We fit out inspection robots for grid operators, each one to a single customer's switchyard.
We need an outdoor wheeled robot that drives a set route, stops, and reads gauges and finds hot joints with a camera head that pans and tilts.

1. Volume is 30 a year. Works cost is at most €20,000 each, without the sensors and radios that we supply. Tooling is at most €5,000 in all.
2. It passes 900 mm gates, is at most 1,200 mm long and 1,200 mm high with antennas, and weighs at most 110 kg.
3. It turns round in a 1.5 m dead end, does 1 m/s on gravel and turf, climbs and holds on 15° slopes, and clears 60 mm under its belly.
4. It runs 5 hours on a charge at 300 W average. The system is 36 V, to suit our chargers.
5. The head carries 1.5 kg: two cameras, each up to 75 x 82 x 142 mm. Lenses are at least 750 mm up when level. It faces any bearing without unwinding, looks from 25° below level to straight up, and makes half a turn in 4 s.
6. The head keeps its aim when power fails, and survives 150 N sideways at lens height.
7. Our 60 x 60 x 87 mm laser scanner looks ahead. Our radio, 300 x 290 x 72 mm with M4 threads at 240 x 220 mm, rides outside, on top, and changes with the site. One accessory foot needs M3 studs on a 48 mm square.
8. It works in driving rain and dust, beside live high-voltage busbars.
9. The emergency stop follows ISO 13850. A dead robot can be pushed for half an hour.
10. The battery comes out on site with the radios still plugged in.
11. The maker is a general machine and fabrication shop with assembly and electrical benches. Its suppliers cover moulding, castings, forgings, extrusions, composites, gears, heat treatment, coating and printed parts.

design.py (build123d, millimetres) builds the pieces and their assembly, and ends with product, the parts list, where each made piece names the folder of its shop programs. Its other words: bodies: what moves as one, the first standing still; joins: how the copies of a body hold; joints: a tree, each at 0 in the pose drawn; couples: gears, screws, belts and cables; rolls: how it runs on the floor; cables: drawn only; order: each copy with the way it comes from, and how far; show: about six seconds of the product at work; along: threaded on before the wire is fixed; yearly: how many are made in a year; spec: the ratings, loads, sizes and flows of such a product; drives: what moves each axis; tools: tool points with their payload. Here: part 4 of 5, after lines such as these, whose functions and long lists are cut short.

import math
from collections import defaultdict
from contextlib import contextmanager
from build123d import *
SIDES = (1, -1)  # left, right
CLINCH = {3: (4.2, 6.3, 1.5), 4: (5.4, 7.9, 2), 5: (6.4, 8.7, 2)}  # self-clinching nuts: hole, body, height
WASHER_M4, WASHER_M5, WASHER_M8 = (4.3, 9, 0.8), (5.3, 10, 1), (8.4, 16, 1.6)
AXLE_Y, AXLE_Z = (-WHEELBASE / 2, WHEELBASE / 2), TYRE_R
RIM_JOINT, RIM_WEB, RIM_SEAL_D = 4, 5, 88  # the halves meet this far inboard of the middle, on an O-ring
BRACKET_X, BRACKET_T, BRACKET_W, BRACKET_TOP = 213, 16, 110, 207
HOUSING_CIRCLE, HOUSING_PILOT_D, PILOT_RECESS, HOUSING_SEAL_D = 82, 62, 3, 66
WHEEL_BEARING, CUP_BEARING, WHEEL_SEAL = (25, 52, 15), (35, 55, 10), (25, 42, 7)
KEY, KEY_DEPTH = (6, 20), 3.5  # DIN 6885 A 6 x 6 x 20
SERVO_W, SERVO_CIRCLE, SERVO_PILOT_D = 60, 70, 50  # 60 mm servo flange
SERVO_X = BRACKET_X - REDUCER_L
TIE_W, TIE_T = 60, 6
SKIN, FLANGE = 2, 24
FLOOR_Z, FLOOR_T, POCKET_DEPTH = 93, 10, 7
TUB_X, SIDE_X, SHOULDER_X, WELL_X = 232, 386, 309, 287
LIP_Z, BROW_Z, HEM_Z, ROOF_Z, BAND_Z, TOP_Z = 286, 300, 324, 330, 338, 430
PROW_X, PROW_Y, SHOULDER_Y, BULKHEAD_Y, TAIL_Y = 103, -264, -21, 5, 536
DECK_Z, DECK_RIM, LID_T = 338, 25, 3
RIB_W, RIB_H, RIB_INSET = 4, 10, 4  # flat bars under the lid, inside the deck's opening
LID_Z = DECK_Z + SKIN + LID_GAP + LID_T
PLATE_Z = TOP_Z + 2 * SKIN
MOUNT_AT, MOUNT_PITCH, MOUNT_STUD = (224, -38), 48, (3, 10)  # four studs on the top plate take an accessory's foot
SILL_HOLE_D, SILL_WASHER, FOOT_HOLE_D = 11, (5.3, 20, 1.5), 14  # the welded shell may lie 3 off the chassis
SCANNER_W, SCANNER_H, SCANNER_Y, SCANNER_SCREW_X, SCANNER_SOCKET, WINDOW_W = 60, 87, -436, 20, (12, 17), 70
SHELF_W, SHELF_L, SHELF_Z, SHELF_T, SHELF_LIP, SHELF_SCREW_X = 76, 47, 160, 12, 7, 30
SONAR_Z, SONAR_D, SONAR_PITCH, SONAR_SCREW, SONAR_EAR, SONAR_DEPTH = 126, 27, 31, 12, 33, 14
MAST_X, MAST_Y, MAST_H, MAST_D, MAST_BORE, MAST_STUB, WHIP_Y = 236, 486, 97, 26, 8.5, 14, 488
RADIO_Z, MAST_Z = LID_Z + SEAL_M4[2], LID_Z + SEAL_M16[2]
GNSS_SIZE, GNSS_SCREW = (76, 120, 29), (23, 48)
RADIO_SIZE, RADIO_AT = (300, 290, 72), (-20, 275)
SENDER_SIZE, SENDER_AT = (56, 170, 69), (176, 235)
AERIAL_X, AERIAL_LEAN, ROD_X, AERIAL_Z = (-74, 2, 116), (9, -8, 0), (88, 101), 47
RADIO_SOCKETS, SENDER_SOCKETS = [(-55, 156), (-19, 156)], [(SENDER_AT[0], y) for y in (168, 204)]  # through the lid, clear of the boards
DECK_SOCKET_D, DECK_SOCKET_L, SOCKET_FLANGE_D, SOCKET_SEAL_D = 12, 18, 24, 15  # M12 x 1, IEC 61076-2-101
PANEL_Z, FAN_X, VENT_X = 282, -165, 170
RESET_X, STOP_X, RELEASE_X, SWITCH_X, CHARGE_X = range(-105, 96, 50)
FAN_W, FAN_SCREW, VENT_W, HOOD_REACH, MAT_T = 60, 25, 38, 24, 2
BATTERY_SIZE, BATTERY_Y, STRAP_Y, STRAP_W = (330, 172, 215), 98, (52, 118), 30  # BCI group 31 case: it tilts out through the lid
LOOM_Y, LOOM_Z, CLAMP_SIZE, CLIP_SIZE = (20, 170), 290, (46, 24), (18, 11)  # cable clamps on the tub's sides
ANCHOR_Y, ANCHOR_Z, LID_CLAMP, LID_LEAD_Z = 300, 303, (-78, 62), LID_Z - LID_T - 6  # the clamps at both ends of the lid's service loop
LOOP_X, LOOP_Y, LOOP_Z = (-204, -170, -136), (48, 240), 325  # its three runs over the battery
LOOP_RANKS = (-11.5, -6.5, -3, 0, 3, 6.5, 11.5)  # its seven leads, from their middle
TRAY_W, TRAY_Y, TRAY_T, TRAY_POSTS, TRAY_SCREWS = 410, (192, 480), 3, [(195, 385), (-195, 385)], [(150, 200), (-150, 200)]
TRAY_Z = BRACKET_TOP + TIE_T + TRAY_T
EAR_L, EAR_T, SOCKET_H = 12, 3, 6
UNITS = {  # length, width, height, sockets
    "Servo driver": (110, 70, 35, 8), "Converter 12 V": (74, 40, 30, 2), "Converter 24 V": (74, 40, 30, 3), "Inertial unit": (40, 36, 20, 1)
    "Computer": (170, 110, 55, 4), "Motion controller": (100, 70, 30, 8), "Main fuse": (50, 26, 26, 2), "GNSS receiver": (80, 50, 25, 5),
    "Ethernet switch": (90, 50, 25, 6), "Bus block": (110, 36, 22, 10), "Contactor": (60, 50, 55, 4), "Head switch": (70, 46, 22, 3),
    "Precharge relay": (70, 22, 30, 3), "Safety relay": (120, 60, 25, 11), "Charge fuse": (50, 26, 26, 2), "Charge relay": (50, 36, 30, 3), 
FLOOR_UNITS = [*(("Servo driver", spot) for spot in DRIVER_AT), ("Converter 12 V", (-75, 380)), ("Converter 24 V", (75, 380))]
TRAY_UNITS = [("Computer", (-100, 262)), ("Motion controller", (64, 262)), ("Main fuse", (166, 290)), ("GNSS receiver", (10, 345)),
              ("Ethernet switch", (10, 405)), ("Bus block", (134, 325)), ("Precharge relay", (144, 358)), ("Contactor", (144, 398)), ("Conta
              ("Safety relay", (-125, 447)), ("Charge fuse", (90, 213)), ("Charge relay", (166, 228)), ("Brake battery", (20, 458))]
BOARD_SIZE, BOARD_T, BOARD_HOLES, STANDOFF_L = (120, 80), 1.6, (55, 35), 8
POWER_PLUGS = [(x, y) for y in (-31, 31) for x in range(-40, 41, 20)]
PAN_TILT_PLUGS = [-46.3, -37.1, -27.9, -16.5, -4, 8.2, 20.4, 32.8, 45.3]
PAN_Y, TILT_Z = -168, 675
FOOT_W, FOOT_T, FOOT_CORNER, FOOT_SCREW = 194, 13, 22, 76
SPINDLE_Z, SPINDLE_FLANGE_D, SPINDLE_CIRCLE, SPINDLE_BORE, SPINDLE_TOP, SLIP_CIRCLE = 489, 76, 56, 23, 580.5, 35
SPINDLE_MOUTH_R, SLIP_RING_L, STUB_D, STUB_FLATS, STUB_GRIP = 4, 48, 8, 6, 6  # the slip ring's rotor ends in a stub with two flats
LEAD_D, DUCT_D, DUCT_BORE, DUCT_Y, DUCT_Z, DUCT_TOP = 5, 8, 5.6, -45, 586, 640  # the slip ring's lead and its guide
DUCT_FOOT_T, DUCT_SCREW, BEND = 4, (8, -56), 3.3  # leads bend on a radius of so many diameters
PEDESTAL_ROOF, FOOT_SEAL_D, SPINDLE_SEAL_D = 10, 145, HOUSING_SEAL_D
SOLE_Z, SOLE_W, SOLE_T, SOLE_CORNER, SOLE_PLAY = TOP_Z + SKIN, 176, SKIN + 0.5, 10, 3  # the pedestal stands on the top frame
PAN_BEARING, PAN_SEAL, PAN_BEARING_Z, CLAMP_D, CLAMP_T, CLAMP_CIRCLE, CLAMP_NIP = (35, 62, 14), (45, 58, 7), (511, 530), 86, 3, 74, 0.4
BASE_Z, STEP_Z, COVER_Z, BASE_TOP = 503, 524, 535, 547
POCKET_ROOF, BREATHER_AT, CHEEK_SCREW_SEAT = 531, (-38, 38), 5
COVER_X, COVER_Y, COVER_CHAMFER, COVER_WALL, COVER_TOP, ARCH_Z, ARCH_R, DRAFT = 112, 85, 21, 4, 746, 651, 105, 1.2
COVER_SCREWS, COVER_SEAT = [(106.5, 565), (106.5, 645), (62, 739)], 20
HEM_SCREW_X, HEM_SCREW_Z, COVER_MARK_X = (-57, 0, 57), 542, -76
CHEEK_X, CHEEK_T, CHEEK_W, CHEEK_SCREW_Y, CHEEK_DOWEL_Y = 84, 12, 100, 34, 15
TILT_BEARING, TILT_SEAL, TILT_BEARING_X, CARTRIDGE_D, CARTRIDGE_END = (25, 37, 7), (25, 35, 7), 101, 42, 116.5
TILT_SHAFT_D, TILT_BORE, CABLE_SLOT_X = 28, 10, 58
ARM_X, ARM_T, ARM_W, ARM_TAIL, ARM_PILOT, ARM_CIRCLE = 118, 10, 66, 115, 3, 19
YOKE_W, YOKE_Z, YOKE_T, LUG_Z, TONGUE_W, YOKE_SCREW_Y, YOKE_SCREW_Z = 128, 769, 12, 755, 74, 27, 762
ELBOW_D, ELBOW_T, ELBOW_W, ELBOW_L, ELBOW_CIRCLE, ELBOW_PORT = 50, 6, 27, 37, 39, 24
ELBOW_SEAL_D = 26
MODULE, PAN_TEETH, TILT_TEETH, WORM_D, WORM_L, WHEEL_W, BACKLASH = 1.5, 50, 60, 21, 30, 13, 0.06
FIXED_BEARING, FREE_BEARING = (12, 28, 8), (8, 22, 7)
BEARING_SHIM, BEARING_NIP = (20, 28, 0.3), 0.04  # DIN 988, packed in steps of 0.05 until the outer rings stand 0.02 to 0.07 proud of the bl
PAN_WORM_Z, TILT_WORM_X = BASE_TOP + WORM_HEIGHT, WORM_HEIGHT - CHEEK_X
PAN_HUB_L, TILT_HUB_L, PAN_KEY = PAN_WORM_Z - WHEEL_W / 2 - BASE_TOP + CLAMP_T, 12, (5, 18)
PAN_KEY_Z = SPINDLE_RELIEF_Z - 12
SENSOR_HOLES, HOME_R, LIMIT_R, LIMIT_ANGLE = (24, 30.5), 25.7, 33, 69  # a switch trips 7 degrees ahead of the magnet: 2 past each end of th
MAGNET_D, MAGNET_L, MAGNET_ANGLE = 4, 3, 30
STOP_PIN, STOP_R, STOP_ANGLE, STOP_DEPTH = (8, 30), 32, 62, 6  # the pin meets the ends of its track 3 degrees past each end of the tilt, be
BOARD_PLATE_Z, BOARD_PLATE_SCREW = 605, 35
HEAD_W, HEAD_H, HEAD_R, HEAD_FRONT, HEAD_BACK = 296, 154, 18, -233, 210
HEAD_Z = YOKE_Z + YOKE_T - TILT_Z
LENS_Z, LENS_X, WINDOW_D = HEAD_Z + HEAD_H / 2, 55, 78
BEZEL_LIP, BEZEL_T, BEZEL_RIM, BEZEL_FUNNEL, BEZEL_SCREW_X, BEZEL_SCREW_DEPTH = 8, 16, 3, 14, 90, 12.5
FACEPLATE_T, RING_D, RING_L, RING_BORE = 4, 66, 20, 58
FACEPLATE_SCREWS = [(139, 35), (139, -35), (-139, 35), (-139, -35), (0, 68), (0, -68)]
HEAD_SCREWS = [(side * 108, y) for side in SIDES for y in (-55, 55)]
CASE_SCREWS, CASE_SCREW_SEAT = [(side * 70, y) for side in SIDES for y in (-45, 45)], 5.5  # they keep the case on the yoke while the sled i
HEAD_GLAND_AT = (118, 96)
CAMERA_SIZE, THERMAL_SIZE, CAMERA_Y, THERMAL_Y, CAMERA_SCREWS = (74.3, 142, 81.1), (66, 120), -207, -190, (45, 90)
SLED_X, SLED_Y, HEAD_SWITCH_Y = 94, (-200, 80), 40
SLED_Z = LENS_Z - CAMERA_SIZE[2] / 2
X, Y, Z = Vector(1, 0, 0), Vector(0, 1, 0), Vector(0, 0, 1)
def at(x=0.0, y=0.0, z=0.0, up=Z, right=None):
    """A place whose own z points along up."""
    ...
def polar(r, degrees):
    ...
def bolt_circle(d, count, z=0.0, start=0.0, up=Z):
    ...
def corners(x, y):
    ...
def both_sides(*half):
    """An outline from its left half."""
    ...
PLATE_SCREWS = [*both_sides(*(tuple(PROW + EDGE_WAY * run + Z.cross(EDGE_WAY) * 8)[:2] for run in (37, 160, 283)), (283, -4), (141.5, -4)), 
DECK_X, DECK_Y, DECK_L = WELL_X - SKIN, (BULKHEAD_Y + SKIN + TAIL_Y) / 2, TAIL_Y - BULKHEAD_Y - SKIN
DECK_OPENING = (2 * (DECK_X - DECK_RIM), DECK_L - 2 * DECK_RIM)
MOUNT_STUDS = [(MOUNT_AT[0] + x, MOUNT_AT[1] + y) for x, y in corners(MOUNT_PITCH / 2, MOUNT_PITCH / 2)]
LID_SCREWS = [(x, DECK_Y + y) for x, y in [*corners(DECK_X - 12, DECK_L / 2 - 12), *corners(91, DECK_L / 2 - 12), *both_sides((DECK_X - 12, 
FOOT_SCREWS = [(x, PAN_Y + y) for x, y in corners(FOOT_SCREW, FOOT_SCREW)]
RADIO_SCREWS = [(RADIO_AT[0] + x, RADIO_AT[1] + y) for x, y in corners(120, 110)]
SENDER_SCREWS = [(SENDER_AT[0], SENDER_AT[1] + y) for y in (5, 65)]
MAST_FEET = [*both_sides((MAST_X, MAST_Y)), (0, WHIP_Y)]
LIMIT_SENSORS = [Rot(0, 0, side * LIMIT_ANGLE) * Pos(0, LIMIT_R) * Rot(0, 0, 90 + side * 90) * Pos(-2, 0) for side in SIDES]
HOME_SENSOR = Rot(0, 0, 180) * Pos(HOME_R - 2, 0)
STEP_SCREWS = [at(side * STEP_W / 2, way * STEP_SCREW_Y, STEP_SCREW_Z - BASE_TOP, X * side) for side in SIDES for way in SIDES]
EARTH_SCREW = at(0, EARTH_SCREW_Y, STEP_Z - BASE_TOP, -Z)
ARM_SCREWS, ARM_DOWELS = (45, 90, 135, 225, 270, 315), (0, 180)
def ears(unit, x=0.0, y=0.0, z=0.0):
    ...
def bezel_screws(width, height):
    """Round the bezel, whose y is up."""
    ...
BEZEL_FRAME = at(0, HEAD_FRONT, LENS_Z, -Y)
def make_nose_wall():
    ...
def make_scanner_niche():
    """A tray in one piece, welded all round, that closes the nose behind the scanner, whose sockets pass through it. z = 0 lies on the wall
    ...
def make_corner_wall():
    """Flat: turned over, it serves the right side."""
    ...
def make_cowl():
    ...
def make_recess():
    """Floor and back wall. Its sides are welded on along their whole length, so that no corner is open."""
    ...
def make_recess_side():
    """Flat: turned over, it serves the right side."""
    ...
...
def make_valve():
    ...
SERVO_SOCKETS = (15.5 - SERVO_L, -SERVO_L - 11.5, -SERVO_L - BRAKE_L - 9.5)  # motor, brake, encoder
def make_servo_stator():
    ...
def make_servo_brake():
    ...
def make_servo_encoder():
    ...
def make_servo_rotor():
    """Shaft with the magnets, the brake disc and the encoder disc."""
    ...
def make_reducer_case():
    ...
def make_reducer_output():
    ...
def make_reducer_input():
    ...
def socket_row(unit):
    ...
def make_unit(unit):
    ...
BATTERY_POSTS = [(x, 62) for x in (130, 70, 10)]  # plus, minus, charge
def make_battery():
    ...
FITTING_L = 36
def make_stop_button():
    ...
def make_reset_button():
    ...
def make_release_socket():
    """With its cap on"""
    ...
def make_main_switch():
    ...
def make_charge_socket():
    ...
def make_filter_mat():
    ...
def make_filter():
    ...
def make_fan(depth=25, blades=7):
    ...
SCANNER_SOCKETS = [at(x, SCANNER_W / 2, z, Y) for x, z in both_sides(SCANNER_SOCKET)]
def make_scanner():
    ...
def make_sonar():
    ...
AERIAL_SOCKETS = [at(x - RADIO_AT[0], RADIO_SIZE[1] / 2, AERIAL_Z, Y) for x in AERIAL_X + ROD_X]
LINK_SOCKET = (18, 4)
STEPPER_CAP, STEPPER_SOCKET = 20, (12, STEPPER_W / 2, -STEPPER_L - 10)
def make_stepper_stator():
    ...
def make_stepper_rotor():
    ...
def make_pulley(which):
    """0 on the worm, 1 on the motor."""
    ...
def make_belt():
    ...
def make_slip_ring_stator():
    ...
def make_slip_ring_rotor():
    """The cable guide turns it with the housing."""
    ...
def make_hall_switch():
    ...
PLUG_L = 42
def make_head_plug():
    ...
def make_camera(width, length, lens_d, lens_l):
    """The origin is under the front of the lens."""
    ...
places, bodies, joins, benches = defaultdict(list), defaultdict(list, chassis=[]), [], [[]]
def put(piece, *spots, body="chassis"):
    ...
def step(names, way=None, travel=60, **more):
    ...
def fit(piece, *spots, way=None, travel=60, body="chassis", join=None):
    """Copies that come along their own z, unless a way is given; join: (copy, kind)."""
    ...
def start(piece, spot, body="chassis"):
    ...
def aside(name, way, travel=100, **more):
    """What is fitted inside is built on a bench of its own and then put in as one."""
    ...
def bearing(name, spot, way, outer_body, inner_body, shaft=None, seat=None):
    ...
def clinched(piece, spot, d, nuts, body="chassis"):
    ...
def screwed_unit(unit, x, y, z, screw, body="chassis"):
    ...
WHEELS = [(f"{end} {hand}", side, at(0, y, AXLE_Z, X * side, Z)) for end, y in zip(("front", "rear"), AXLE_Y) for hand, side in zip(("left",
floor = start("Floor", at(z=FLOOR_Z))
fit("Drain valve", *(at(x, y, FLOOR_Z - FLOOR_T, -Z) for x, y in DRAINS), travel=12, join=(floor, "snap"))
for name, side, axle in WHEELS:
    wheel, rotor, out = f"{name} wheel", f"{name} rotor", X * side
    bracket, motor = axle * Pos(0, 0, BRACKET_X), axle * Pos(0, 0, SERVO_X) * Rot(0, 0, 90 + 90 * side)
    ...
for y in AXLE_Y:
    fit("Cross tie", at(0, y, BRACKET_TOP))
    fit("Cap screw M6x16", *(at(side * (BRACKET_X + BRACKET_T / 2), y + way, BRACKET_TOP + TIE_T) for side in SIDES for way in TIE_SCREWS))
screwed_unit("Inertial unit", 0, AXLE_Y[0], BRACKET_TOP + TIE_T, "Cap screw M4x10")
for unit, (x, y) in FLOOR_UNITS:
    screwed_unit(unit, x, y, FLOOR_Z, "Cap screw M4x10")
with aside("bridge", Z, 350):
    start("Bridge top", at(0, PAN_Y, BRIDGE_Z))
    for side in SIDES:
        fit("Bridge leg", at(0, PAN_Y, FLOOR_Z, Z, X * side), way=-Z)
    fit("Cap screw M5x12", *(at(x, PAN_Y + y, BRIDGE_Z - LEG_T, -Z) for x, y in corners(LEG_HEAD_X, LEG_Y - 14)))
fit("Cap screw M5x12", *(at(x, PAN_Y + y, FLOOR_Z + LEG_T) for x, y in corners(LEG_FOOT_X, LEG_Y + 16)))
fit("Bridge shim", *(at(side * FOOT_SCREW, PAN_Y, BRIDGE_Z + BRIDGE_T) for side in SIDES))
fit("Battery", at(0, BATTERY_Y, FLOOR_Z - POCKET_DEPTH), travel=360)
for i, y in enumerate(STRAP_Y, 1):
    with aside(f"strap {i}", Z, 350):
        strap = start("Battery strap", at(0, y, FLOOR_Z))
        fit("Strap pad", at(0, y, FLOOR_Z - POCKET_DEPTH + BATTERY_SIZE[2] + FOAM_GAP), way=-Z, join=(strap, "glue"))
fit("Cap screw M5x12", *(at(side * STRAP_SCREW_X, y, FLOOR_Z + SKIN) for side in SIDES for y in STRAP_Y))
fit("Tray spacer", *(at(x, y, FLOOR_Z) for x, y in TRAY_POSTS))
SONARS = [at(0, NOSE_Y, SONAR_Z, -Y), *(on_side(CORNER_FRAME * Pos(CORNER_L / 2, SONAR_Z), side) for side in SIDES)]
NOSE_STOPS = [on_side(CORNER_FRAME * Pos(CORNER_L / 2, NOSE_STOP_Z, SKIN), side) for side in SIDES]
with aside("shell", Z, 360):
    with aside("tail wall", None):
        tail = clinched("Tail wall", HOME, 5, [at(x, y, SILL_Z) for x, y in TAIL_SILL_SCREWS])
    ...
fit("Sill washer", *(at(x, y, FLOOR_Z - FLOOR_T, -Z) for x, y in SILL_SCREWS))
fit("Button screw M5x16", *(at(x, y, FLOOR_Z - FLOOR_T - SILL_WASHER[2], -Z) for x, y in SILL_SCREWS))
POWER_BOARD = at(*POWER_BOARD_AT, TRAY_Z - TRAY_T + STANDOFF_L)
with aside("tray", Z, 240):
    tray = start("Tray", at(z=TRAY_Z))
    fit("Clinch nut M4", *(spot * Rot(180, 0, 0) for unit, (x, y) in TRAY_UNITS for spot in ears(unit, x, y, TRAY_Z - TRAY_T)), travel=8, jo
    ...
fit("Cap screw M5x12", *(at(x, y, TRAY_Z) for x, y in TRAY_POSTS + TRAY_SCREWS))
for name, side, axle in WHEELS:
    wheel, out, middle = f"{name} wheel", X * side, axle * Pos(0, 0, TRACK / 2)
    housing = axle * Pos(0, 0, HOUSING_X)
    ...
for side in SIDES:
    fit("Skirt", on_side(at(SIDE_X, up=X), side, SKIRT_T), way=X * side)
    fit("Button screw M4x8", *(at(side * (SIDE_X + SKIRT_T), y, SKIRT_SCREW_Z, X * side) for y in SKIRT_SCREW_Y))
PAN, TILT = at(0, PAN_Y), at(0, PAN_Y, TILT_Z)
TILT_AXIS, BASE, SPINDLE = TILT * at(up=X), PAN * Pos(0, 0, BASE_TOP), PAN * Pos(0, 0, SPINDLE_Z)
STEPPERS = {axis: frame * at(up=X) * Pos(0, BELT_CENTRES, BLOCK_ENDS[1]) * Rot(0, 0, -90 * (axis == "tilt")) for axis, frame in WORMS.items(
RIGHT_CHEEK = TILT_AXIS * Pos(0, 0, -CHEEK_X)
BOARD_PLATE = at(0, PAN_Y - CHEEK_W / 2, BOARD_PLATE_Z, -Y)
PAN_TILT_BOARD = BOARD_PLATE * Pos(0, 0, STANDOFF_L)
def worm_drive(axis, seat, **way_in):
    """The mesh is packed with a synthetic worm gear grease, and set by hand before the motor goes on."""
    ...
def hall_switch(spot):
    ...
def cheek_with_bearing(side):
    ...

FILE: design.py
with aside("pan-tilt unit", Z):
    base = start("Pan base", BASE, "pan")
    bearing("Pan bearing", PAN * Pos(0, 0, PAN_BEARING_Z[0]), Z, "pan", "chassis")
    fit("Bearing spacer", PAN * Pos(0, 0, PAN_BEARING_Z[0] + PAN_BEARING[2]), body="pan")
    bearing("Pan bearing", PAN * Pos(0, 0, PAN_BEARING_Z[1]), Z, "pan", "chassis")
    fit("Bearing clamp", BASE, body="pan")
    fit("Countersunk screw M3x8", *(BASE * spot for spot in bolt_circle(CLAMP_CIRCLE, 4, start=45)), body="pan")
    fit("Pan seal", PAN * at(z=BASE_Z + PAN_SEAL[2], up=-Z), body="pan", join=(base, "press"))
    hall_switch(BASE * HOME_SENSOR)
    fit("Spindle", SPINDLE, way=-Z, travel=110)
    fit("Key 5x5x18", PAN * at(PAN_BEARING[0] / 2 - 3, 0, PAN_KEY_Z, X, Z), travel=12)
    with aside("pan wheel", Z):
        wheel = start("Pan worm wheel", PAN * at(z=PAN_WORM_Z, up=-Z))
        fit("Magnet", PAN * at(-HOME_R, 0, PAN_WORM_Z - WHEEL_W / 2 + MAGNET_L, -Z), join=(wheel, "glue"))
    fit("Lock nut", PAN * Pos(0, 0, PAN_WORM_Z + WHEEL_W / 2))  # preloads the bearings, back to back, through the wheel's hub
    step(put("Slip ring stator", SPINDLE) + put("Slip ring rotor", SPINDLE, body="pan"), -Z)
    fit("Cap screw M3x8", *(SPINDLE * spot for spot in bolt_circle(SLIP_CIRCLE, 3, -2.5, up=-Z)))
    fit("Cable guide", BASE, body="pan")  # the lead is drawn through it first, and its plug crimped on after
    fit("Cap screw M3x10", *(BASE * Pos(x, y, DUCT_FOOT_T) for x, y in both_sides(DUCT_SCREW)), body="pan")
    worm_drive("pan", base, way=None, path=[[14, 0, 0], [0, 0, 60]])
    fit("Dowel 4x16", *(BASE * Pos(x, y, -8) for x, y in corners(CHEEK_X + CHEEK_T / 2, CHEEK_DOWEL_Y)), body="pan", join=(base, "press"))
    with aside("tilt frame", Z, 140):
        plate, right_cartridge = cheek_with_bearing(-1)
        for sensor in LIMIT_SENSORS:
            hall_switch(RIGHT_CHEEK * sensor)
        with aside("tilt shaft", X):
            start("Tilt shaft", TILT_AXIS, "tilt")
            fit("Key 6x6x20", TILT * at(TILT_WORM_X + TILT_HUB_L / 2, 0, TILT_SHAFT_D / 2 - KEY_DEPTH), body="tilt")
            gear = TILT * at(TILT_WORM_X, up=X, right=Z)
            with aside("tilt wheel", -X):
                wheel = start("Tilt worm wheel", gear, "tilt")
                fit("Magnet", gear * at(*TILT_MAGNET, MAGNET_L - WHEEL_W / 2, -Z), body="tilt", join=(wheel, "glue"))
                fit("Stop pin", gear * at(*TILT_PIN, WHEEL_W / 2 - 0.5, -Z), body="tilt", join=(wheel, "press"))
            fit("Set screw M5x8", gear * at(0, TILT_SHAFT_D / 2 + 8, (WHEEL_W + TILT_HUB_L) / 2, Y), body="tilt")
        worm_drive("tilt", plate, way=-Z, travel=120)
        with aside("left cheek", X):
            _, left_cartridge = cheek_with_bearing(1)
        for side, cartridge in zip(SIDES, (left_cartridge, right_cartridge)):  # last, so that a sleeve bears on each inner ring through the seal's bore while the shaft is pressed in
            fit("Tilt seal", TILT * at(side * (CARTRIDGE_END - TILT_SEAL[2]), up=X * side), body="pan", join=(cartridge, "press"))
    fit("Cap screw M5x30", *(PAN * at(x, y, STEP_Z + CHEEK_SCREW_SEAT, -Z) for x, y in corners(CHEEK_X + CHEEK_T / 2, CHEEK_SCREW_Y)), body="pan")
    fit("Button screw M5x8", BASE * EARTH_SCREW, body="pan")
    fit("Countersunk screw M3x8", *(BASE * spot for spot in STEP_SCREWS), body="pan")
    fit("Breather", BASE * at(*BREATHER_AT, POCKET_ROOF - BASE_TOP, -Z), body="pan")
    fit("Housing O-ring", SPINDLE * Pos(0, 0, -0.75), way=-Z)
    fit("Pedestal", PAN * Pos(0, 0, SOLE_Z), way=-Z)
    fit("Cap screw M5x16", *(SPINDLE * spot for spot in bolt_circle(SPINDLE_CIRCLE, 6, -PEDESTAL_ROOF, up=-Z)))
    fit("Foot O-ring", PAN * Pos(0, 0, SOLE_Z + 0.75), way=-Z)
    with aside("board plate", -Y):
        plate = start("Board plate", BOARD_PLATE, "pan")
        fit("Standoff", *(BOARD_PLATE * Pos(x, y) for x, y in corners(*BOARD_HOLES)), way=Y, body="pan", join=(plate, "press"))
        fit("Pan-tilt board", PAN_TILT_BOARD, body="pan")
        fit("Cap screw M3x6", *(PAN_TILT_BOARD * Pos(x, y, BOARD_T) for x, y in corners(*BOARD_HOLES)), body="pan")
    fit("Cap screw M4x10", *(BOARD_PLATE * Pos(x, y, SKIN) for x, y in corners(CHEEK_X + CHEEK_T / 2, BOARD_PLATE_SCREW)), body="pan")
    covers = [TILT * at(up=-Y * side, right=X * side) for side in SIDES]
    fit("Housing cover", *covers, travel=100, body="pan")  # seam and hem are closed with sealant
    for cover in covers:
        fit("Cap screw M4x30", *(cover * Pos(x, z - TILT_Z, COVER_SEAT) for x, z in COVER_SCREWS), travel=100, body="pan")
        fit("Countersunk screw M3x10", *(cover * Pos(x, HEM_SCREW_Z - TILT_Z, COVER_Y) for x in HEM_SCREW_X), body="pan")
    for hand, side in zip(("Left", "Right"), SIDES):
        arm = TILT * at(side * ARM_X, up=X * side, right=Y * side)
        fit("Dowel 2.5x12", *(arm * Pos(*polar(ARM_CIRCLE / 2, angle), ARM_PILOT - 6) for angle in ARM_DOWELS), body="tilt", join=("Tilt shaft-1", "press"))
        fit(f"{hand} arm", arm, body="tilt")  # its seat is wetted with anaerobic sealant, which shuts the way to the shaft's bore
        fit("Cap screw M3x12", *(arm * Pos(*polar(ARM_CIRCLE / 2, angle), ARM_T - 3.2) for angle in ARM_SCREWS), body="tilt")
    ELBOW = TILT * at(ARM_X + ARM_T, up=X)
    fit("Elbow O-ring", ELBOW * Pos(0, 0, 0.75), body="tilt")
    fit("Cable elbow", ELBOW, body="tilt")
    fit("Cap screw M4x12", *(ELBOW * spot for spot in bolt_circle(ELBOW_CIRCLE, 4, ELBOW_T)), body="tilt")
    PLUG = ELBOW * at(ELBOW_W / 2, 0, ELBOW_PORT, X)
    fit("Head plug", PLUG, body="tilt")
for x, y in FOOT_SCREWS:
    for piece, seat, lift in (("Washer M8", 0, 4), ("Cap screw M8x35", WASHER_M8[2], 37)):
        step(put(piece, at(x, y, PLATE_Z + FOOT_T + seat)), path=[[0, 0, lift], [2 * x, 2 * (y - PAN_Y), 0]])
with aside("top plate", Y, 820):  # it and the pedestal's sole are bedded on a sealant that does not set
    plate = start("Top plate", at(z=SOLE_Z))
    fit("Mount stud", *(at(x, y, SOLE_Z) for x, y in MOUNT_STUDS), way=-Z, travel=14, join=(plate, "press"))
fit("Cap screw M4x8", *(at(x, y, PLATE_Z) for x, y in PLATE_SCREWS))

BEZEL = TILT * BEZEL_FRAME
FACEPLATE = BEZEL * Pos(0, 0, -BEZEL_T)
with aside("head", Z):
    case = clinched("Head case", TILT, 5, [TILT * Pos(x, y, HEAD_Z + SKIN) for x, y in CASE_SCREWS], "tilt")
    fit("Head back", TILT * at(0, HEAD_BACK - SKIN, LENS_Z, Y), body="tilt", join=(case, "weld"))  # TIG
    fit("Gland", TILT * at(*HEAD_GLAND_AT, HEAD_Z, -Z), body="tilt")
    fit("Thin nut M16", TILT * at(*HEAD_GLAND_AT, HEAD_Z + SKIN, Z, Y), travel=20, body="tilt")
    fit("Yoke", PAN * Pos(0, 0, YOKE_Z), way=-Z, body="tilt")
    fit("Cap screw M5x12", *(PAN * at(x, y, YOKE_Z + CASE_SCREW_SEAT, -Z) for x, y in CASE_SCREWS), body="tilt")
    with aside("cameras", -Y, 340):
        sled = clinched("Camera sled", TILT, 5, [TILT * Pos(x, y, HEAD_Z + 2 * SKIN) for x, y in HEAD_SCREWS], "tilt")
        fit("Clinch nut M4", *(TILT * spot * Rot(180, 0, 0) for spot in ears("Head switch", 0, HEAD_SWITCH_Y, SLED_Z - SKIN)), travel=8, body="tilt", join=(sled, "press"))
        fit("Zoom camera", TILT * Pos(-LENS_X, CAMERA_Y, SLED_Z), body="tilt")
        fit("Thermal imager", TILT * Pos(LENS_X, THERMAL_Y, SLED_Z), body="tilt")
        fit("Cap screw M4x8", *(TILT * at(x, y, SLED_Z - SKIN, -Z) for x, y in CAMERA_FEET), body="tilt")
        screwed_unit("Head switch", 0, PAN_Y + HEAD_SWITCH_Y, TILT_Z + SLED_Z, "Cap screw M4x8", "tilt")
    fit("Cap screw M5x20", *(PAN * at(x, y, YOKE_Z, -Z) for x, y in HEAD_SCREWS), body="tilt")
    with aside("face", -Y):  # faceplate and bezel are bedded on sealant
        plate = start("Faceplate", FACEPLATE, "tilt")
        fit("Glass window", FACEPLATE * Pos(-LENS_X, 0, -FACEPLATE_T - 1), way=Y, body="tilt", join=(plate, "glue"))
        ring, = fit("Lens ring", FACEPLATE * Pos(LENS_X, 0), body="tilt", join=(plate, "glue"))
        fit("Germanium window", FACEPLATE * Pos(LENS_X, 0, -RING_L), way=Y, body="tilt", join=(ring, "glue"))
        fit("Bezel", BEZEL, body="tilt")
        fit("Cap screw M3x8", *(FACEPLATE * at(x, y, -FACEPLATE_T, -Z) for x, y in FACEPLATE_SCREWS), body="tilt")
    fit("Button screw M3x6", *(BEZEL * Pos(0, 0, -BEZEL_SCREW_DEPTH) * spot for spot in bezel_screws(HEAD_W, HEAD_H)), body="tilt")
fit("Cap screw M5x16", *(PAN * at(x, y, YOKE_SCREW_Z, X * math.copysign(1, x)) for x, y in corners(ARM_X + ARM_T - 4, YOKE_SCREW_Y)), body="tilt")

fit("Lid gasket", at(z=DECK_Z + SKIN), travel=110, join=(deck, "glue"))
fit("Gasket spacer", *(at(x, y, DECK_Z + SKIN) for x, y in LID_SCREWS), travel=110)
with aside("lid", Z, 110):
    lid, under = start("Lid", at(z=LID_Z - LID_T)), LID_Z - LID_T
    across, along = (size / 2 - RIB_INSET for size in DECK_OPENING)
    fit("Lid rib", *(at(side * across, DECK_Y, under, right=Y) for side in SIDES), *(at(0, DECK_Y + side * along, under) for side in SIDES), way=-Z, join=(lid, "weld"))  # TIG
    fit("Bonded seal M16", *(at(x, y, LID_Z) for x, y in MAST_FEET))
    fit("Mast", *(at(side * MAST_X, MAST_Y, MAST_Z) for side in SIDES))
    step(put("Whip base", at(0, WHIP_Y, MAST_Z)) + put("Whip rod", at(0, WHIP_Y, MAST_Z)), Z)
    fit("Thin nut M16", *(at(x, y, under, -Z) for x, y in MAST_FEET))
    fit("Bonded seal M4", *(at(x, y, LID_Z) for x, y in RADIO_SCREWS + SENDER_SCREWS))
    fit("Socket seal", *(at(x, y, LID_Z + 0.75) for x, y in RADIO_SOCKETS + SENDER_SOCKETS))
    with aside("radio", Z):
        radio = start("Radio", at(*RADIO_AT, RADIO_Z))
        aerial_y = RADIO_AT[1] + RADIO_SIZE[1] / 2 + 10
        for x, lean in zip(AERIAL_X, AERIAL_LEAN):
            fit("Taper aerial", at(x, aerial_y, RADIO_Z + AERIAL_Z) * Rot(0, lean, 0), way=Y)
        fit("Rod aerial", *(at(x, aerial_y, RADIO_Z + AERIAL_Z) for x in ROD_X), way=Y)
    fit("Video sender", at(*SENDER_AT, RADIO_Z))
    fit("Cap screw M4x12", *(at(x, y, under, -Z) for x, y in RADIO_SCREWS + SENDER_SCREWS))
    fit("Thin nut M12", *(at(x, y, under, -Z) for x, y in RADIO_SOCKETS + SENDER_SOCKETS))
    fit("Cable clamp", at(*LID_CLAMP, under, -Z), join=(lid, "glue"))
    fit("Cable clip", at(120, LID_CLAMP[1] + sum(LOOP_RANKS[:2]) / 2, under, -Z), *(at(0, y, under, -Z, Y) for y in (250, 430)), join=(lid, "glue"))
fit("Button screw M4x12", *(at(x, y, LID_Z) for x, y in LID_SCREWS), travel=130)
fit("Link antennas", at(SENDER_AT[0] + LINK_SOCKET[0], SENDER_AT[1] + LINK_SOCKET[1], RADIO_Z + SENDER_SIZE[2]))
for side in SIDES:
    with aside(f"antenna {side + 2}", Z):
        start("GNSS antenna", at(side * MAST_X, MAST_Y, MAST_Z + MAST_H))
        fit("Cap screw M3x8", *(at(side * MAST_X + x, MAST_Y + y, MAST_Z + MAST_H + GNSS_SIZE[2] - 4) for x, y in corners(*GNSS_SCREW)))
fit("Game pad", at(-82, 160, RADIO_Z + RADIO_SIZE[2]) * Rot(0, 0, -20), join=(radio, "rests"))  # the remote control, put down loose


# Cables
RED, BLUE, GREY = "#c0281e rubber", "#2b4f8c rubber", "grey rubber"
cables = []


def cable(d, *corners, finish="black rubber", body="chassis"):
    """Straight runs between corners, each rounded."""
    points = [Vector(corner) for corner in corners]
    points = points[:1] + [b for a, b in zip(points, points[1:]) if (b - a).length > 0.1]
    ways = [(b - a).normalized() for a, b in zip(points, points[1:])]
    through = [(points[0], ways[0])]
    for corner, before, after in zip(points[1:], ways, ways[1:]):
        setback = BEND * d * math.tan(math.radians(before.get_angle(after) / 2))
        through += [(corner - before * setback, before), (corner + after * setback, after)] if setback > 0.3 else []
    through.append((points[-1], ways[-1]))
    cables.append({"d": d, "finish": finish, "through": [[body, [round(v, 2) for v in point], [round(v, 3) for v in way]] for point, way in through]})


def lead(d, start, end, level, *way, **more):
    """Between two sockets: to its level, by way of the corners given, and into the other. A corner with a height changes the level."""
    start, end = tuple(start), tuple(end)
    points = [start, (*start[:2], level)]
    for corner in way:
        level = corner[2] if len(corner) > 2 else level
        points.append((*corner[:2], level))
    cable(d, *points, (*end[:2], level), end, **more)


def sockets(unit, x, y, z):
    return [(x + step, y, z + UNITS[unit][2] + SOCKET_H) for step in socket_row(unit)]


def point(frame, *local):
    return (frame * Pos(*local)).position


COMPUTER, CONTROLLER, FUSE, RECEIVER, NETWORK, BUS, PRECHARGE, FIRST_CONTACTOR, SECOND_CONTACTOR, SAFETY, CHARGE_FUSE, CHARGE_RELAY, BRAKE_BATTERY = (
    sockets(unit, x, y, TRAY_Z) for unit, (x, y) in TRAY_UNITS)
*DRIVERS, CONVERTER_12, CONVERTER_24 = (sockets(unit, x, y, FLOOR_Z)[::1 if x > 0 else -1] for unit, (x, y) in FLOOR_UNITS)
OUTLETS = [point(POWER_BOARD, x, y, BOARD_T) for x, y in POWER_PLUGS]
PLUS, MINUS, CHARGE = ((x, BATTERY_Y + y, FLOOR_Z - POCKET_DEPTH + BATTERY_SIZE[2] + SOCKET_H) for x, y in BATTERY_POSTS)
RADIO, SENDER = ([(x, y, RADIO_Z - DECK_SOCKET_L) for x, y in row] for row in (RADIO_SOCKETS, SENDER_SOCKETS))
SLIP_RING = [(x, PAN_Y, SPINDLE_Z - 2.5) for x in (-7, 0, 7)]
SCANNER = [point(at(0, SCANNER_Y, SHELF_Z + SHELF_T) * socket, 0, 0, SOCKET_H) for socket in SCANNER_SOCKETS]
PANEL_Y, SIDE_LANE, REAR_LANE = TAIL_Y + SKIN - FITTING_L, (TRAY_W / 2 + TUB_X) / 2, TRAY_Y[1] + 8


def loom(side, level):
    """The way forward beside the battery, through the clamps."""
    return (side * SIDE_LANE, LOOM_Y[1] + 70, level), (side * SIDE_LANE, LOOM_Y[0] - 40)


def lid_lead(d, start, end, rank, on_tray, under_lid, **more):
    """From the tray through the clamp on the tub's side, round the service loop, and through the clamp under the lid."""
    (first, second, third), (front, rear), x, y = LOOP_X, LOOP_Y, LID_CLAMP[0], LID_CLAMP[1] + LOOP_RANKS[rank]
    loop = [(first, rear + 10, LOOP_Z + LOOP_RANKS[rank]), (first, front), (second, front), (second, rear), (third, rear), (third, y), (third + 25, y), (x - 14, y, LID_LEAD_Z)]
    lead(d, start, end, ANCHOR_Z + LOOP_RANKS[rank], *on_tray, (-SIDE_LANE, ANCHOR_Y + 30), (-SIDE_LANE, ANCHOR_Y - 14), *loop, (under_lid[0][0], y), *under_lid, **more)


def down_to_socket(x):
    return [(x, 100), (x, 122, RADIO_Z - DECK_SOCKET_L - 20)]


def sonar_lead(i, side):
    return [tuple(point(SONARS[i], side * SONAR_PITCH / 2, 0, -SONAR_DEPTH - SOCKET_H - reach)) for reach in (0, 20)]


def stop_lead(i, rise):
    return [tuple(point(NOSE_STOPS[i], 0, rise, -FITTING_L - reach)) for reach in (0, 16)]


# 36 V
lead(7, PLUS, FUSE[0], 332, finish=RED)
lead(7, FUSE[1], (SWITCH_X + 5, PANEL_Y, PANEL_Z), 274, (200, 400), (215, 472, PANEL_Z), (SWITCH_X + 5, 472), finish=RED)
lead(7, BUS[0], (SWITCH_X - 5, PANEL_Y, PANEL_Z), 270, (75, 395), (SWITCH_X - 5, 440, PANEL_Z), finish=RED)
lead(7, BUS[2], FIRST_CONTACTOR[0], 302, finish=RED)
lead(7, FIRST_CONTACTOR[1], SECOND_CONTACTOR[0], 302, finish=RED)
lead(7, BUS[4], SECOND_CONTACTOR[1], 322, (144, 398), finish=RED)
lead(4, FIRST_CONTACTOR[2], PRECHARGE[1], 292, finish=RED)
lead(4, SECOND_CONTACTOR[2], PRECHARGE[2], 298, (159, 398), finish=RED)
lead(7, MINUS, BUS[3], 332, (80, 240))
lead(6, CHARGE, CHARGE_FUSE[0], 328, finish=RED)
lead(6, CHARGE_FUSE[1], CHARGE_RELAY[0], 274, finish=RED)
lead(6, CHARGE_RELAY[1], (CHARGE_X, PANEL_Y, PANEL_Z), 314, (192, 262), (185, 420), (CHARGE_X, 420), (CHARGE_X, 481, 290), (CHARGE_X, 490, PANEL_Z), finish=RED)
lead(6, BUS[5], DRIVERS[0][7], 284, *loom(1, 284))
lead(6, BUS[1], DRIVERS[1][7], 307, (40, 232), *loom(-1, 307))
lead(6, BUS[6], DRIVERS[2][7], 266, (SIDE_LANE, 305), (SIDE_LANE, 305, 172))
lead(6, BUS[7], DRIVERS[3][7], 266, (SIDE_LANE, 340), (SIDE_LANE, 340, 188))
lead(5, BUS[8], CONVERTER_12[0], 262, (SIDE_LANE, 370), (SIDE_LANE, 370, 204))
lead(5, BUS[9], CONVERTER_24[2], 262, (SIDE_LANE, 325), (SIDE_LANE, 325, 164))
# Each wheel's encoder, brake and motor
for (_, side, axle), driver in zip(WHEELS, DRIVERS):
    for d, along, socket in zip((4, 3.5, 5), reversed(SERVO_SOCKETS), driver):
        x, y = side * (SERVO_X + along), axle.position.Y + SERVO_W / 2 + 8
        lead(d, (x, y, AXLE_Z), socket, AXLE_Z, (x, y + 10))
# 12 V
lead(5, CONVERTER_12[1], OUTLETS[6], 172, (-SIDE_LANE, 430), (-SIDE_LANE, 430, 252), finish=RED)
lead(4, OUTLETS[0], SCANNER[1], 274, (-205, 330), *loom(-1, 274), (-140, -280), (SCANNER[1].X, -350), (SCANNER[1].X, -350, SCANNER[1].Z))
lead(4, OUTLETS[1], COMPUTER[0], 292)
lead(4, OUTLETS[2], CONTROLLER[0], 276)
lead(4, OUTLETS[4], RECEIVER[0], 262)
lead(3, OUTLETS[5], (FAN_X, TAIL_Y - MAT_T - 25, PANEL_Z), PANEL_Z, (FAN_X, 480))
lead(4, OUTLETS[7], SAFETY[0], 262)
lead(4, OUTLETS[9], NETWORK[0], 262)
# The stop circuit: its inputs, then each contactor's coil and mirror contact
for d, socket, x in ((3.5, SAFETY[6], RESET_X), (5, SAFETY[7], STOP_X), (3.5, SAFETY[8], RELEASE_X - 6)):
    lead(d, socket, (x, PANEL_Y, PANEL_Z), PANEL_Z, (x, 480), finish=GREY)
lead(3.5, SAFETY[1], CONTROLLER[2], 280, (-120, 430), (20, 420), finish=GREY)
lead(3.5, SAFETY[2], CHARGE_RELAY[2], 325, (-30, 315), finish=GREY)
lead(3.5, SAFETY[3], PRECHARGE[0], 291, (-100, 420), (60, 425), (100, 375))
lead(4, SAFETY[4], FIRST_CONTACTOR[3], 328, (150, 420))
lead(4, SAFETY[5], SECOND_CONTACTOR[3], 313, (140, 466))
# The chain goes on from the tail's stop button to the nose's left one, and from that to the right one
cable(4, (STOP_X, PANEL_Y, PANEL_Z + 6), (STOP_X, 485, PANEL_Z + 6), (STOP_X, 485, 316), (225, 485, 316), (225, 240, 302), (225, -20, 302),
      (*stop_lead(0, 5)[1][:2], 302), *reversed(stop_lead(0, 5)), finish=GREY)
cable(4, *stop_lead(0, -5), *reversed(stop_lead(1, -5)), finish=GREY)
# Brake release
lead(4, CONVERTER_24[1], BRAKE_BATTERY[1], 160, (75, 455), (75, REAR_LANE, 200), (75, REAR_LANE, 276), finish=RED)
lead(3.5, BRAKE_BATTERY[0], (RELEASE_X + 6, PANEL_Y, PANEL_Z), PANEL_Z, (RELEASE_X + 6, 485), finish=RED)
lead(3.5, DRIVERS[3][6], (RELEASE_X, PANEL_Y, PANEL_Z - 6), 160, (-20, 360), (RELEASE_X, 455), (RELEASE_X, REAR_LANE, 200), (RELEASE_X, REAR_LANE, PANEL_Z - 6))
lead(3.5, DRIVERS[2][6], DRIVERS[0][6], 166, (112, 290), (SIDE_LANE, 282), (SIDE_LANE, 282, 271), *loom(1, 271))
for left, right in (DRIVERS[:2], DRIVERS[2:]):
    lead(3.5, left[5], right[5], 150, *both_sides((left[5][0], left[5][1] + 24)))
# CAN and serial lines
lead(3.5, COMPUTER[3], CONTROLLER[1], 294, finish=GREY)
lead(3.5, COMPUTER[1], RECEIVER[1], 290, (-60, 302), finish=GREY)
lead(4, CONTROLLER[6], DRIVERS[0][4], 276, *loom(1, 276), finish=GREY)
lead(4, CONTROLLER[7], DRIVERS[2][4], 266, (SIDE_LANE, 290), (SIDE_LANE, 290, 178), (140, 310), finish=GREY)
for left, right in (DRIVERS[:2], DRIVERS[2:]):
    lead(4, left[3], right[4], 160, finish=GREY)
lead(3.5, CONTROLLER[3], sockets("Inertial unit", 0, AXLE_Y[0], BRACKET_TOP + TIE_T)[0], 299, (20, 225), *loom(-1, 299), finish=GREY)
lead(3.5, CONTROLLER[5], sonar_lead(1, 1)[0], 292, *loom(1, 292), sonar_lead(1, 1)[1][:2], sonar_lead(1, 1)[1], finish=GREY)
for first, second in (((1, -1), (0, 1)), ((0, -1), (2, 1))):
    cable(3.5, *sonar_lead(*first), *reversed(sonar_lead(*second)), finish=GREY)
# Ethernet
lead(5, NETWORK[1], COMPUTER[2], 296, (-60, 340), finish=BLUE)
lead(5, NETWORK[3], SCANNER[0], 283, (-30, 372), (-90, 372), *loom(-1, 283), (-120, -275), (SCANNER[0].X, -330), (SCANNER[0].X, -330, SCANNER[0].Z), finish=BLUE)
# Up to the slip ring: 24 V in four cores, RS-485 and the cameras' Ethernet
lead(5, CONVERTER_24[0], SAFETY[10], 168, (-72, 455), (-72, REAR_LANE, 205), (-72, REAR_LANE, 264), finish=RED)
lead(6, SAFETY[9], SLIP_RING[2], 307, (SIDE_LANE, 380), *loom(1, 307), finish=RED)
lead(4, CONTROLLER[4], SLIP_RING[1], 299, *loom(1, 299), finish=GREY)
lead(5, NETWORK[4], SLIP_RING[0], 318, (-40, 310), (-150, 290), *loom(-1, 291), finish=BLUE)
# To the lid: 12 V and Ethernet for the sender and the radio, and coaxial leads for both masts and the whip.
# 0.7 m lie slack between the two clamps, so that the lid lifts out and stands on the shoulder with all seven plugged in
lid_lead(5, NETWORK[5], SENDER[1], 0, [(10, 420)], [*down_to_socket(196), (196, 172)], finish=BLUE)
lid_lead(4, OUTLETS[3], SENDER[0], 1, [], down_to_socket(SENDER[0][0]))
for side, socket in zip(SIDES, (RECEIVER[2], RECEIVER[4])):
    lid_lead(2, socket, (side * MAST_X, MAST_Y, MAST_Z + MAST_H + 18), 3 - side, [], [(side * 4, 450), (side * 170, MAST_Y), (side * 200, MAST_Y, ROOF_Z + 1.6)])
lid_lead(3, RECEIVER[3], (0, WHIP_Y, MAST_Z - 14), 3, [], [(0, 452), (0, 470, 323)])

lid_lead(4, OUTLETS[8], RADIO[1], 5, [], down_to_socket(RADIO[1][0]))
lid_lead(5, NETWORK[2], RADIO[0], 6, [], down_to_socket(RADIO[0][0]), finish=BLUE)
# The centre conductors of the SMA joints
for socket in [*(at(*RADIO_AT, RADIO_Z) * spot for spot in AERIAL_SOCKETS), places["Link antennas"][0]]:
    cable(1.3, point(socket, 0, 0, -6), point(socket, 0, 0, -8), finish="brass")

# In the pan-tilt housing
HEADERS = [point(PAN_TILT_BOARD, x, BOARD_SIZE[1] / 2 - 4, BOARD_T + 2) for x in PAN_TILT_PLUGS]
for sensor, header, x, level in zip(LIMIT_SENSORS, HEADERS, (-55, -40), (672, 694)):
    tip, out = point(RIGHT_CHEEK * sensor, 34, 0, 3), point(RIGHT_CHEEK * sensor, 41.5, 0, 3)
    lead(2, header, tip, level, (x, out.Y), (x, out.Y, out.Z), tuple(out), tuple(tip), finish=GREY, body="pan")
home = point(BASE * HOME_SENSOR, 34, 0, 3)
lead(2, HEADERS[2], home, 655, (-76, PAN_Y - 41), (-76, PAN_Y - 41, home.Z), (-76, PAN_Y), finish=GREY, body="pan")
for axis, headers in (("tilt", HEADERS[3:5]), ("pan", HEADERS[6:8])):
    for header, socket in zip(headers, sorted((point(STEPPERS[axis], x, y + 4, z) for x, y, z in both_sides(STEPPER_SOCKET)), key=lambda spot: spot.X)):
        lead(3.5, header, socket, 672, body="pan")
lead(LEAD_D, (0, PAN_Y, SPINDLE_Z + SLIP_RING_L), HEADERS[5], DUCT_Z, (0, PAN_Y + DUCT_Y), (0, PAN_Y + DUCT_Y, DUCT_TOP + 8), *((HEADERS[5].X, PAN_Y - 27, z) for z in (676, 702)), body="pan")

# To the head: a service loop into the tilt shaft, out through the elbow, and round to the gland
cable(4.5, point(TILT, CABLE_SLOT_X - 11, 0, 18), point(TILT, CABLE_SLOT_X - 11, 0, 0), point(PLUG, 0, 0, -ELBOW_W / 2) - X * 9, point(PLUG, 0, 0, -5), body="tilt")
cables[-1]["through"][:0] = [["pan", list(HEADERS[8] + Z * rise), [0, 0, 1]] for rise in (0, 14)]
GLAND = TILT * Pos(*HEAD_GLAND_AT, HEAD_Z)
cable(9, point(PLUG, 0, 0, PLUG_L), point(TILT, 152, 94, 0), point(TILT, 156, 118, -50), point(TILT, 126, 162, -48), point(TILT, 119, 156, 0), point(GLAND, 0, 0, -66), point(GLAND, 0, 0, 8), body="tilt")
HEAD_SOCKETS = sockets("Head switch", 0, PAN_Y + HEAD_SWITCH_Y, TILT_Z + SLED_Z)
# 0.8 m lie in a loop behind the sled, so that the switch is plugged in with the sled drawn right out
lead(5, point(GLAND, 0, 0, 8), HEAD_SOCKETS[1], TILT_Z + LENS_Z + 20, *((x, PAN_Y + y) for x, y in ((HEAD_GLAND_AT[0], 185), (-120, 185), (-120, 130), (70, 130), (70, 90), (0, 90))), finish=BLUE, body="tilt")
for x, back, socket in ((-LENS_X, CAMERA_Y + CAMERA_SIZE[1], HEAD_SOCKETS[0]), (LENS_X, THERMAL_Y + THERMAL_SIZE[1], HEAD_SOCKETS[2])):
    lead(5, point(TILT, x, back + SOCKET_H, LENS_Z), socket, TILT_Z + LENS_Z, (x, PAN_Y - 40), (x, PAN_Y, TILT_Z + LENS_Z + 20), finish=BLUE, body="tilt")


def copies(piece, shape):
    return [place * shape for place in places[piece]]


if __name__ == "__main__":
    assembly = Compound(children=[
        *copies("Floor", make_floor()),  # Floor
        *copies("Drain valve", make_drain_valve()),  # Drain valve
        *copies("Sill washer", make_ring(*SILL_WASHER)),  # Sill washer
        *copies("Bridge shim", make_bridge_shim()),  # Bridge shim
        *copies("Dowel 3x16", make_dowel(3, 16)),  # Dowel 3x16
        *copies("Drive bracket", make_drive_bracket()),  # Drive bracket
        *copies("Reducer case", make_reducer_case()),  # Reducer case
        *copies("Reducer output", make_reducer_output()),  # Reducer output
        *copies("Reducer input", make_reducer_input()),  # Reducer input
        *copies("Cap screw M5x16", make_screw("ISO4762", 5, 16)),  # Cap screw M5x16
        *copies("Servo rotor", make_servo_rotor()),  # Servo rotor
        *copies("Servo stator", make_servo_stator()),  # Servo stator
        *copies("Servo brake", make_servo_brake()),  # Servo brake
        *copies("Servo encoder", make_servo_encoder()),  # Servo encoder
        *copies("Bearing housing", make_bearing_housing()),  # Bearing housing
        *copies("Axle", make_axle()),  # Axle
        *copies("Wheel bearing inner ring", make_bearing_ring(WHEEL_BEARING, inner=True)),  # Wheel bearing inner ring
        *copies("Wheel bearing outer ring", make_bearing_ring(WHEEL_BEARING, inner=False)),  # Wheel bearing outer ring
        *copies("Cup bearing inner ring", make_bearing_ring(CUP_BEARING, inner=True)),  # Cup bearing inner ring
        *copies("Cup bearing outer ring", make_bearing_ring(CUP_BEARING, inner=False)),  # Cup bearing outer ring
        *copies("Coupling hub", make_coupling_hub()),  # Coupling hub
        *copies("Coupling disc", make_coupling_disc()),  # Coupling disc
        *copies("Slot gasket", make_slot_gasket()),  # Slot gasket
        *copies("Slot cover", make_slot_cover()),  # Slot cover
        *copies("Wheel seal", make_lip_seal(WHEEL_SEAL)),  # Wheel seal
        *copies("Housing O-ring", make_o_ring(HOUSING_SEAL_D)),  # Housing O-ring
        *copies("Cap screw M6x25", make_screw("ISO4762", 6, 25)),  # Cap screw M6x25
        *copies("Button screw M8x25", make_screw("ISO7380", 8, 25)),  # Button screw M8x25
        *copies("Cross tie", make_cross_tie()),  # Cross tie
        *copies("Cap screw M6x16", make_screw("ISO4762", 6, 16)),  # Cap screw M6x16
        *copies("Inertial unit", make_unit("Inertial unit")),  # Inertial unit
        *copies("Cap screw M4x10", make_screw("ISO4762", 4, 10)),  # Cap screw M4x10
        *copies("Servo driver", make_unit("Servo driver")),  # Servo driver
        *copies("Converter 12 V", make_unit("Converter 12 V")),  # Converter 12 V
        *copies("Converter 24 V", make_unit("Converter 24 V")),  # Converter 24 V
        *copies("Bridge top", make_bridge_top()),  # Bridge top
        *copies("Bridge leg", make_bridge_leg()),  # Bridge leg
        *copies("Cap screw M5x12", make_screw("ISO4762", 5, 12)),  # Cap screw M5x12
        *copies("Battery", make_battery()),  # Battery
        *copies("Battery strap", make_battery_strap()),  # Battery strap
        *copies("Strap pad", make_strap_pad()),  # Strap pad
        *copies("Tray spacer", make_tray_spacer()),  # Tray spacer
        *copies("Tail wall", make_tail_wall()),  # Tail wall
        *copies("Clinch nut M5", make_clinch_nut(5)),  # Clinch nut M5
        *copies("Left tub side", make_tub_side(1)),  # Left tub side
        *copies("Clinch nut M4", make_clinch_nut(4)),  # Clinch nut M4
        *copies("Left shoulder", make_shoulder(1)),  # Left shoulder
        *copies("Right tub side", make_tub_side(-1)),  # Right tub side
        *copies("Right shoulder", make_shoulder(-1)),  # Right shoulder
        *copies("Deck frame", make_deck_frame()),  # Deck frame
        *copies("Nose wall", make_nose_wall()),  # Nose wall
        *copies("Clinch nut M3", make_clinch_nut(3)),  # Clinch nut M3
        *copies("Scanner niche", make_scanner_niche()),  # Scanner niche
        *copies("Top frame", make_top_frame()),  # Top frame
        *copies("Cowl", make_cowl()),  # Cowl
        *copies("Recess", make_recess()),  # Recess
        *copies("Recess side", make_recess_side()),  # Recess side
        *copies("Corner wall", make_corner_wall()),  # Corner wall
        *copies("Left cheek", make_cheek(1)),  # Left cheek
        *copies("Right cheek", make_cheek(-1)),  # Right cheek
        *copies("Cable clamp", make_cable_clamp(*CLAMP_SIZE)),  # Cable clamp
        *copies("Cable clip", make_cable_clamp(*CLIP_SIZE)),  # Cable clip
        *copies("Grommet", make_grommet()),  # Grommet
        *copies("Recess plate", make_recess_plate()),  # Recess plate
        *copies("Sonar", make_sonar()),  # Sonar
        *copies("Middle sonar plate", make_middle_sonar_plate()),  # Middle sonar plate
        *copies("Countersunk screw M3x10", make_screw("ISO10642", 3, 10)),  # Countersunk screw M3x10
        *copies("Washer M4", make_ring(*WASHER_M4)),  # Washer M4
        *copies("Corner sonar plate", make_corner_sonar_plate()),  # Corner sonar plate
        *copies("Button screw M3x6", make_screw("ISO7380", 3, 6)),  # Button screw M3x6
        *copies("Scanner shelf", make_scanner_shelf()),  # Scanner shelf
        *copies("Laser scanner", make_scanner()),  # Laser scanner
        *copies("Cap screw M3x16", make_screw("ISO4762", 3, 16)),  # Cap screw M3x16
        *copies("Left nose strip", make_nose_strip(1)),  # Left nose strip
        *copies("Tapping screw", make_tapping_screw()),  # Tapping screw
        *copies("Strip cap", make_strip_cap()),  # Strip cap
        *copies("Right nose strip", make_nose_strip(-1)),  # Right nose strip
        *copies("Stop button", make_stop_button()),  # Stop button
        *copies("Reset button", make_reset_button()),  # Reset button
        *copies("Release socket", make_release_socket()),  # Release socket
        *copies("Panel nut", make_nut(22, 27, 6)),  # Panel nut
        *copies("Main switch", make_main_switch()),  # Main switch
        *copies("Charge socket", make_charge_socket()),  # Charge socket
        *copies("Filter mat", make_filter_mat()),  # Filter mat
        *copies("Fan", make_fan()),  # Fan
        *copies("Vent hood", make_vent_hood()),  # Vent hood
        *copies("Button screw M4x12", make_screw("ISO7380", 4, 12)),  # Button screw M4x12
        *copies("Inlet filter", make_filter()),  # Inlet filter
        *copies("Button screw M5x16", make_screw("ISO7380", 5, 16)),  # Button screw M5x16
        *copies("Tray", make_tray()),  # Tray
        *copies("Standoff", make_ring(3, CLINCH[3][0], STANDOFF_L)),  # Standoff
        *copies("Power board", make_board()),  # Power board
        *copies("Cap screw M3x6", make_screw("ISO4762", 3, 6)),  # Cap screw M3x6
        *copies("Computer", make_unit("Computer")),  # Computer
        *copies("Motion controller", make_unit("Motion controller")),  # Motion controller
        *copies("Main fuse", make_unit("Main fuse")),  # Main fuse
        *copies("GNSS receiver", make_unit("GNSS receiver")),  # GNSS receiver
        *copies("Ethernet switch", make_unit("Ethernet switch")),  # Ethernet switch
        *copies("Bus block", make_unit("Bus block")),  # Bus block
        *copies("Contactor", make_unit("Contactor")),  # Contactor
        *copies("Precharge relay", make_unit("Precharge relay")),  # Precharge relay
        *copies("Safety relay", make_unit("Safety relay")),  # Safety relay
        *copies("Charge fuse", make_unit("Charge fuse")),  # Charge fuse
        *copies("Charge relay", make_unit("Charge relay")),  # Charge relay
        *copies("Brake battery", make_unit("Brake battery")),  # Brake battery
        *copies("Key 6x6x20", make_key(KEY)),  # Key 6x6x20
        *copies("Hub", make_hub()),  # Hub
        *copies("Inner rim", make_inner_rim()),  # Inner rim
        *copies("Rim O-ring", make_o_ring(RIM_SEAL_D)),  # Rim O-ring
        *copies("Tyre", make_tyre()),  # Tyre
        *copies("Outer rim", make_outer_rim()),  # Outer rim
        *copies("Tyre valve", make_valve()),  # Tyre valve
        *copies("Countersunk screw M5x12", make_screw("ISO10642", 5, 12)),  # Countersunk screw M5x12
        *copies("Black screw M8x30", make_screw("ISO4762", 8, 30)),  # Black screw M8x30
        *copies("End washer", make_end_washer()),  # End washer
        *copies("Countersunk screw M8x25", make_screw("ISO10642", 8, 25)),  # Countersunk screw M8x25
        *copies("Skirt", make_skirt()),  # Skirt
        *copies("Button screw M4x8", make_screw("ISO7380", 4, 8)),  # Button screw M4x8
        *copies("Top plate", make_top_plate()),  # Top plate
        *copies("Mount stud", make_dowel(*MOUNT_STUD)),  # Mount stud
        *copies("Cap screw M4x8", make_screw("ISO4762", 4, 8)),  # Cap screw M4x8
        *copies("Pan base", make_pan_base()),  # Pan base
        *copies("Pan bearing inner ring", make_bearing_ring(PAN_BEARING, inner=True)),  # Pan bearing inner ring
        *copies("Pan bearing outer ring", make_bearing_ring(PAN_BEARING, inner=False)),  # Pan bearing outer ring
        *copies("Bearing spacer", make_bearing_spacer()),  # Bearing spacer
        *copies("Bearing clamp", make_bearing_clamp()),  # Bearing clamp
        *copies("Countersunk screw M3x8", make_screw("ISO10642", 3, 8)),  # Countersunk screw M3x8
        *copies("Pan seal", make_lip_seal(PAN_SEAL)),  # Pan seal
        *copies("Hall switch", make_hall_switch()),  # Hall switch
        *copies("Cap screw M3x10", make_screw("ISO4762", 3, 10)),  # Cap screw M3x10
        *copies("Spindle", make_spindle()),  # Spindle
        *copies("Key 5x5x18", make_key(PAN_KEY)),  # Key 5x5x18
        *copies("Pan worm wheel", make_pan_wheel()),  # Pan worm wheel
        *copies("Magnet", make_ring(0, MAGNET_D, MAGNET_L)),  # Magnet
        *copies("Lock nut", make_lock_nut()),  # Lock nut
        *copies("Dowel 4x12", make_dowel(4, 12)),  # Dowel 4x12
        *copies("Washer M5", make_ring(*WASHER_M5)),  # Washer M5
        *copies("Cap screw M5x25", make_screw("ISO4762", 5, 25)),  # Cap screw M5x25
        *copies("Stop pin", make_dowel(*STOP_PIN)),  # Stop pin
        *copies("Worm block", make_worm_block()),  # Worm block
        *copies("Worm", make_worm()),  # Worm
        *copies("Free bearing inner ring", make_bearing_ring(FREE_BEARING, inner=True)),  # Free bearing inner ring
        *copies("Free bearing outer ring", make_bearing_ring(FREE_BEARING, inner=False)),  # Free bearing outer ring
        *copies("Fixed bearing inner ring", make_bearing_ring(FIXED_BEARING, inner=True)),  # Fixed bearing inner ring
        *copies("Fixed bearing outer ring", make_bearing_ring(FIXED_BEARING, inner=False)),  # Fixed bearing outer ring
        *copies("Bearing shim", make_ring(*BEARING_SHIM)),  # Bearing shim
        *copies("Motor plate", make_motor_plate()),  # Motor plate
        *copies("Countersunk screw M4x10", make_screw("ISO10642", 4, 10)),  # Countersunk screw M4x10
        *copies("Stepper stator", make_stepper_stator()),  # Stepper stator
        *copies("Stepper rotor", make_stepper_rotor()),  # Stepper rotor
        *copies("Worm pulley", make_pulley(0)),  # Worm pulley
        *copies("Set screw M3x4", make_screw("ISO4026", 3, 4)),  # Set screw M3x4
        *copies("Motor pulley", make_pulley(1)),  # Motor pulley
        *copies("Nylon insert nut", make_nylon_insert_nut()),  # Nylon insert nut
        *copies("Belt", make_belt()),  # Belt
        *copies("Dowel 4x16", make_dowel(4, 16)),  # Dowel 4x16
        *copies("Tilt cheek", make_tilt_cheek()),  # Tilt cheek
        *copies("Bearing cartridge", make_cartridge()),  # Bearing cartridge
        *copies("Tilt bearing inner ring", make_bearing_ring(TILT_BEARING, inner=True)),  # Tilt bearing inner ring
        *copies("Tilt bearing outer ring", make_bearing_ring(TILT_BEARING, inner=False)),  # Tilt bearing outer ring
        *copies("Tilt seal", make_lip_seal(TILT_SEAL)),  # Tilt seal
        *copies("Foam collar", make_foam_collar()),  # Foam collar
        *copies("Tilt shaft", make_tilt_shaft()),  # Tilt shaft
        *copies("Tilt worm wheel", make_tilt_wheel()),  # Tilt worm wheel
        *copies("Set screw M5x8", make_screw("ISO4026", 5, 8)),  # Set screw M5x8
        *copies("Cap screw M5x30", make_screw("ISO4762", 5, 30)),  # Cap screw M5x30
        *copies("Button screw M5x8", make_screw("ISO7380", 5, 8)),  # Button screw M5x8
        *copies("Slip ring stator", make_slip_ring_stator()),  # Slip ring stator
        *copies("Slip ring rotor", make_slip_ring_rotor()),  # Slip ring rotor
        *copies("Cable guide", make_cable_guide()),  # Cable guide
        *copies("Cap screw M3x8", make_screw("ISO4762", 3, 8)),  # Cap screw M3x8
        *copies("Breather", make_breather()),  # Breather
        *copies("Elbow O-ring", make_o_ring(ELBOW_SEAL_D)),  # Elbow O-ring
        *copies("Pedestal", make_pedestal()),  # Pedestal
        *copies("Foot O-ring", make_o_ring(FOOT_SEAL_D)),  # Foot O-ring
        *copies("Board plate", make_board_plate()),  # Board plate
        *copies("Pan-tilt board", make_board()),  # Pan-tilt board
        *copies("Housing cover", make_cover()),  # Housing cover
        *copies("Cap screw M4x30", make_screw("ISO4762", 4, 30)),  # Cap screw M4x30
        *copies("Dowel 2.5x12", make_dowel(2.5, 12)),  # Dowel 2.5x12
        *copies("Left arm", make_arm(1)),  # Left arm
        *copies("Cap screw M3x12", make_screw("ISO4762", 3, 12)),  # Cap screw M3x12
        *copies("Right arm", make_arm(-1)),  # Right arm
        *copies("Cable elbow", make_elbow()),  # Cable elbow
        *copies("Cap screw M4x12", make_screw("ISO4762", 4, 12)),  # Cap screw M4x12
        *copies("Head plug", make_head_plug()),  # Head plug
        *copies("Washer M8", make_ring(*WASHER_M8)),  # Washer M8
        *copies("Cap screw M8x35", make_screw("ISO4762", 8, 35)),  # Cap screw M8x35
        *copies("Head case", make_head_case()),  # Head case
        *copies("Head back", make_head_back()),  # Head back
        *copies("Gland", make_gland()),  # Gland
        *copies("Thin nut M16", make_nut(16, 24, 8)),  # Thin nut M16
        *copies("Camera sled", make_camera_sled()),  # Camera sled
        *copies("Zoom camera", make_camera(*CAMERA_SIZE[:2], 58, 22)),  # Zoom camera
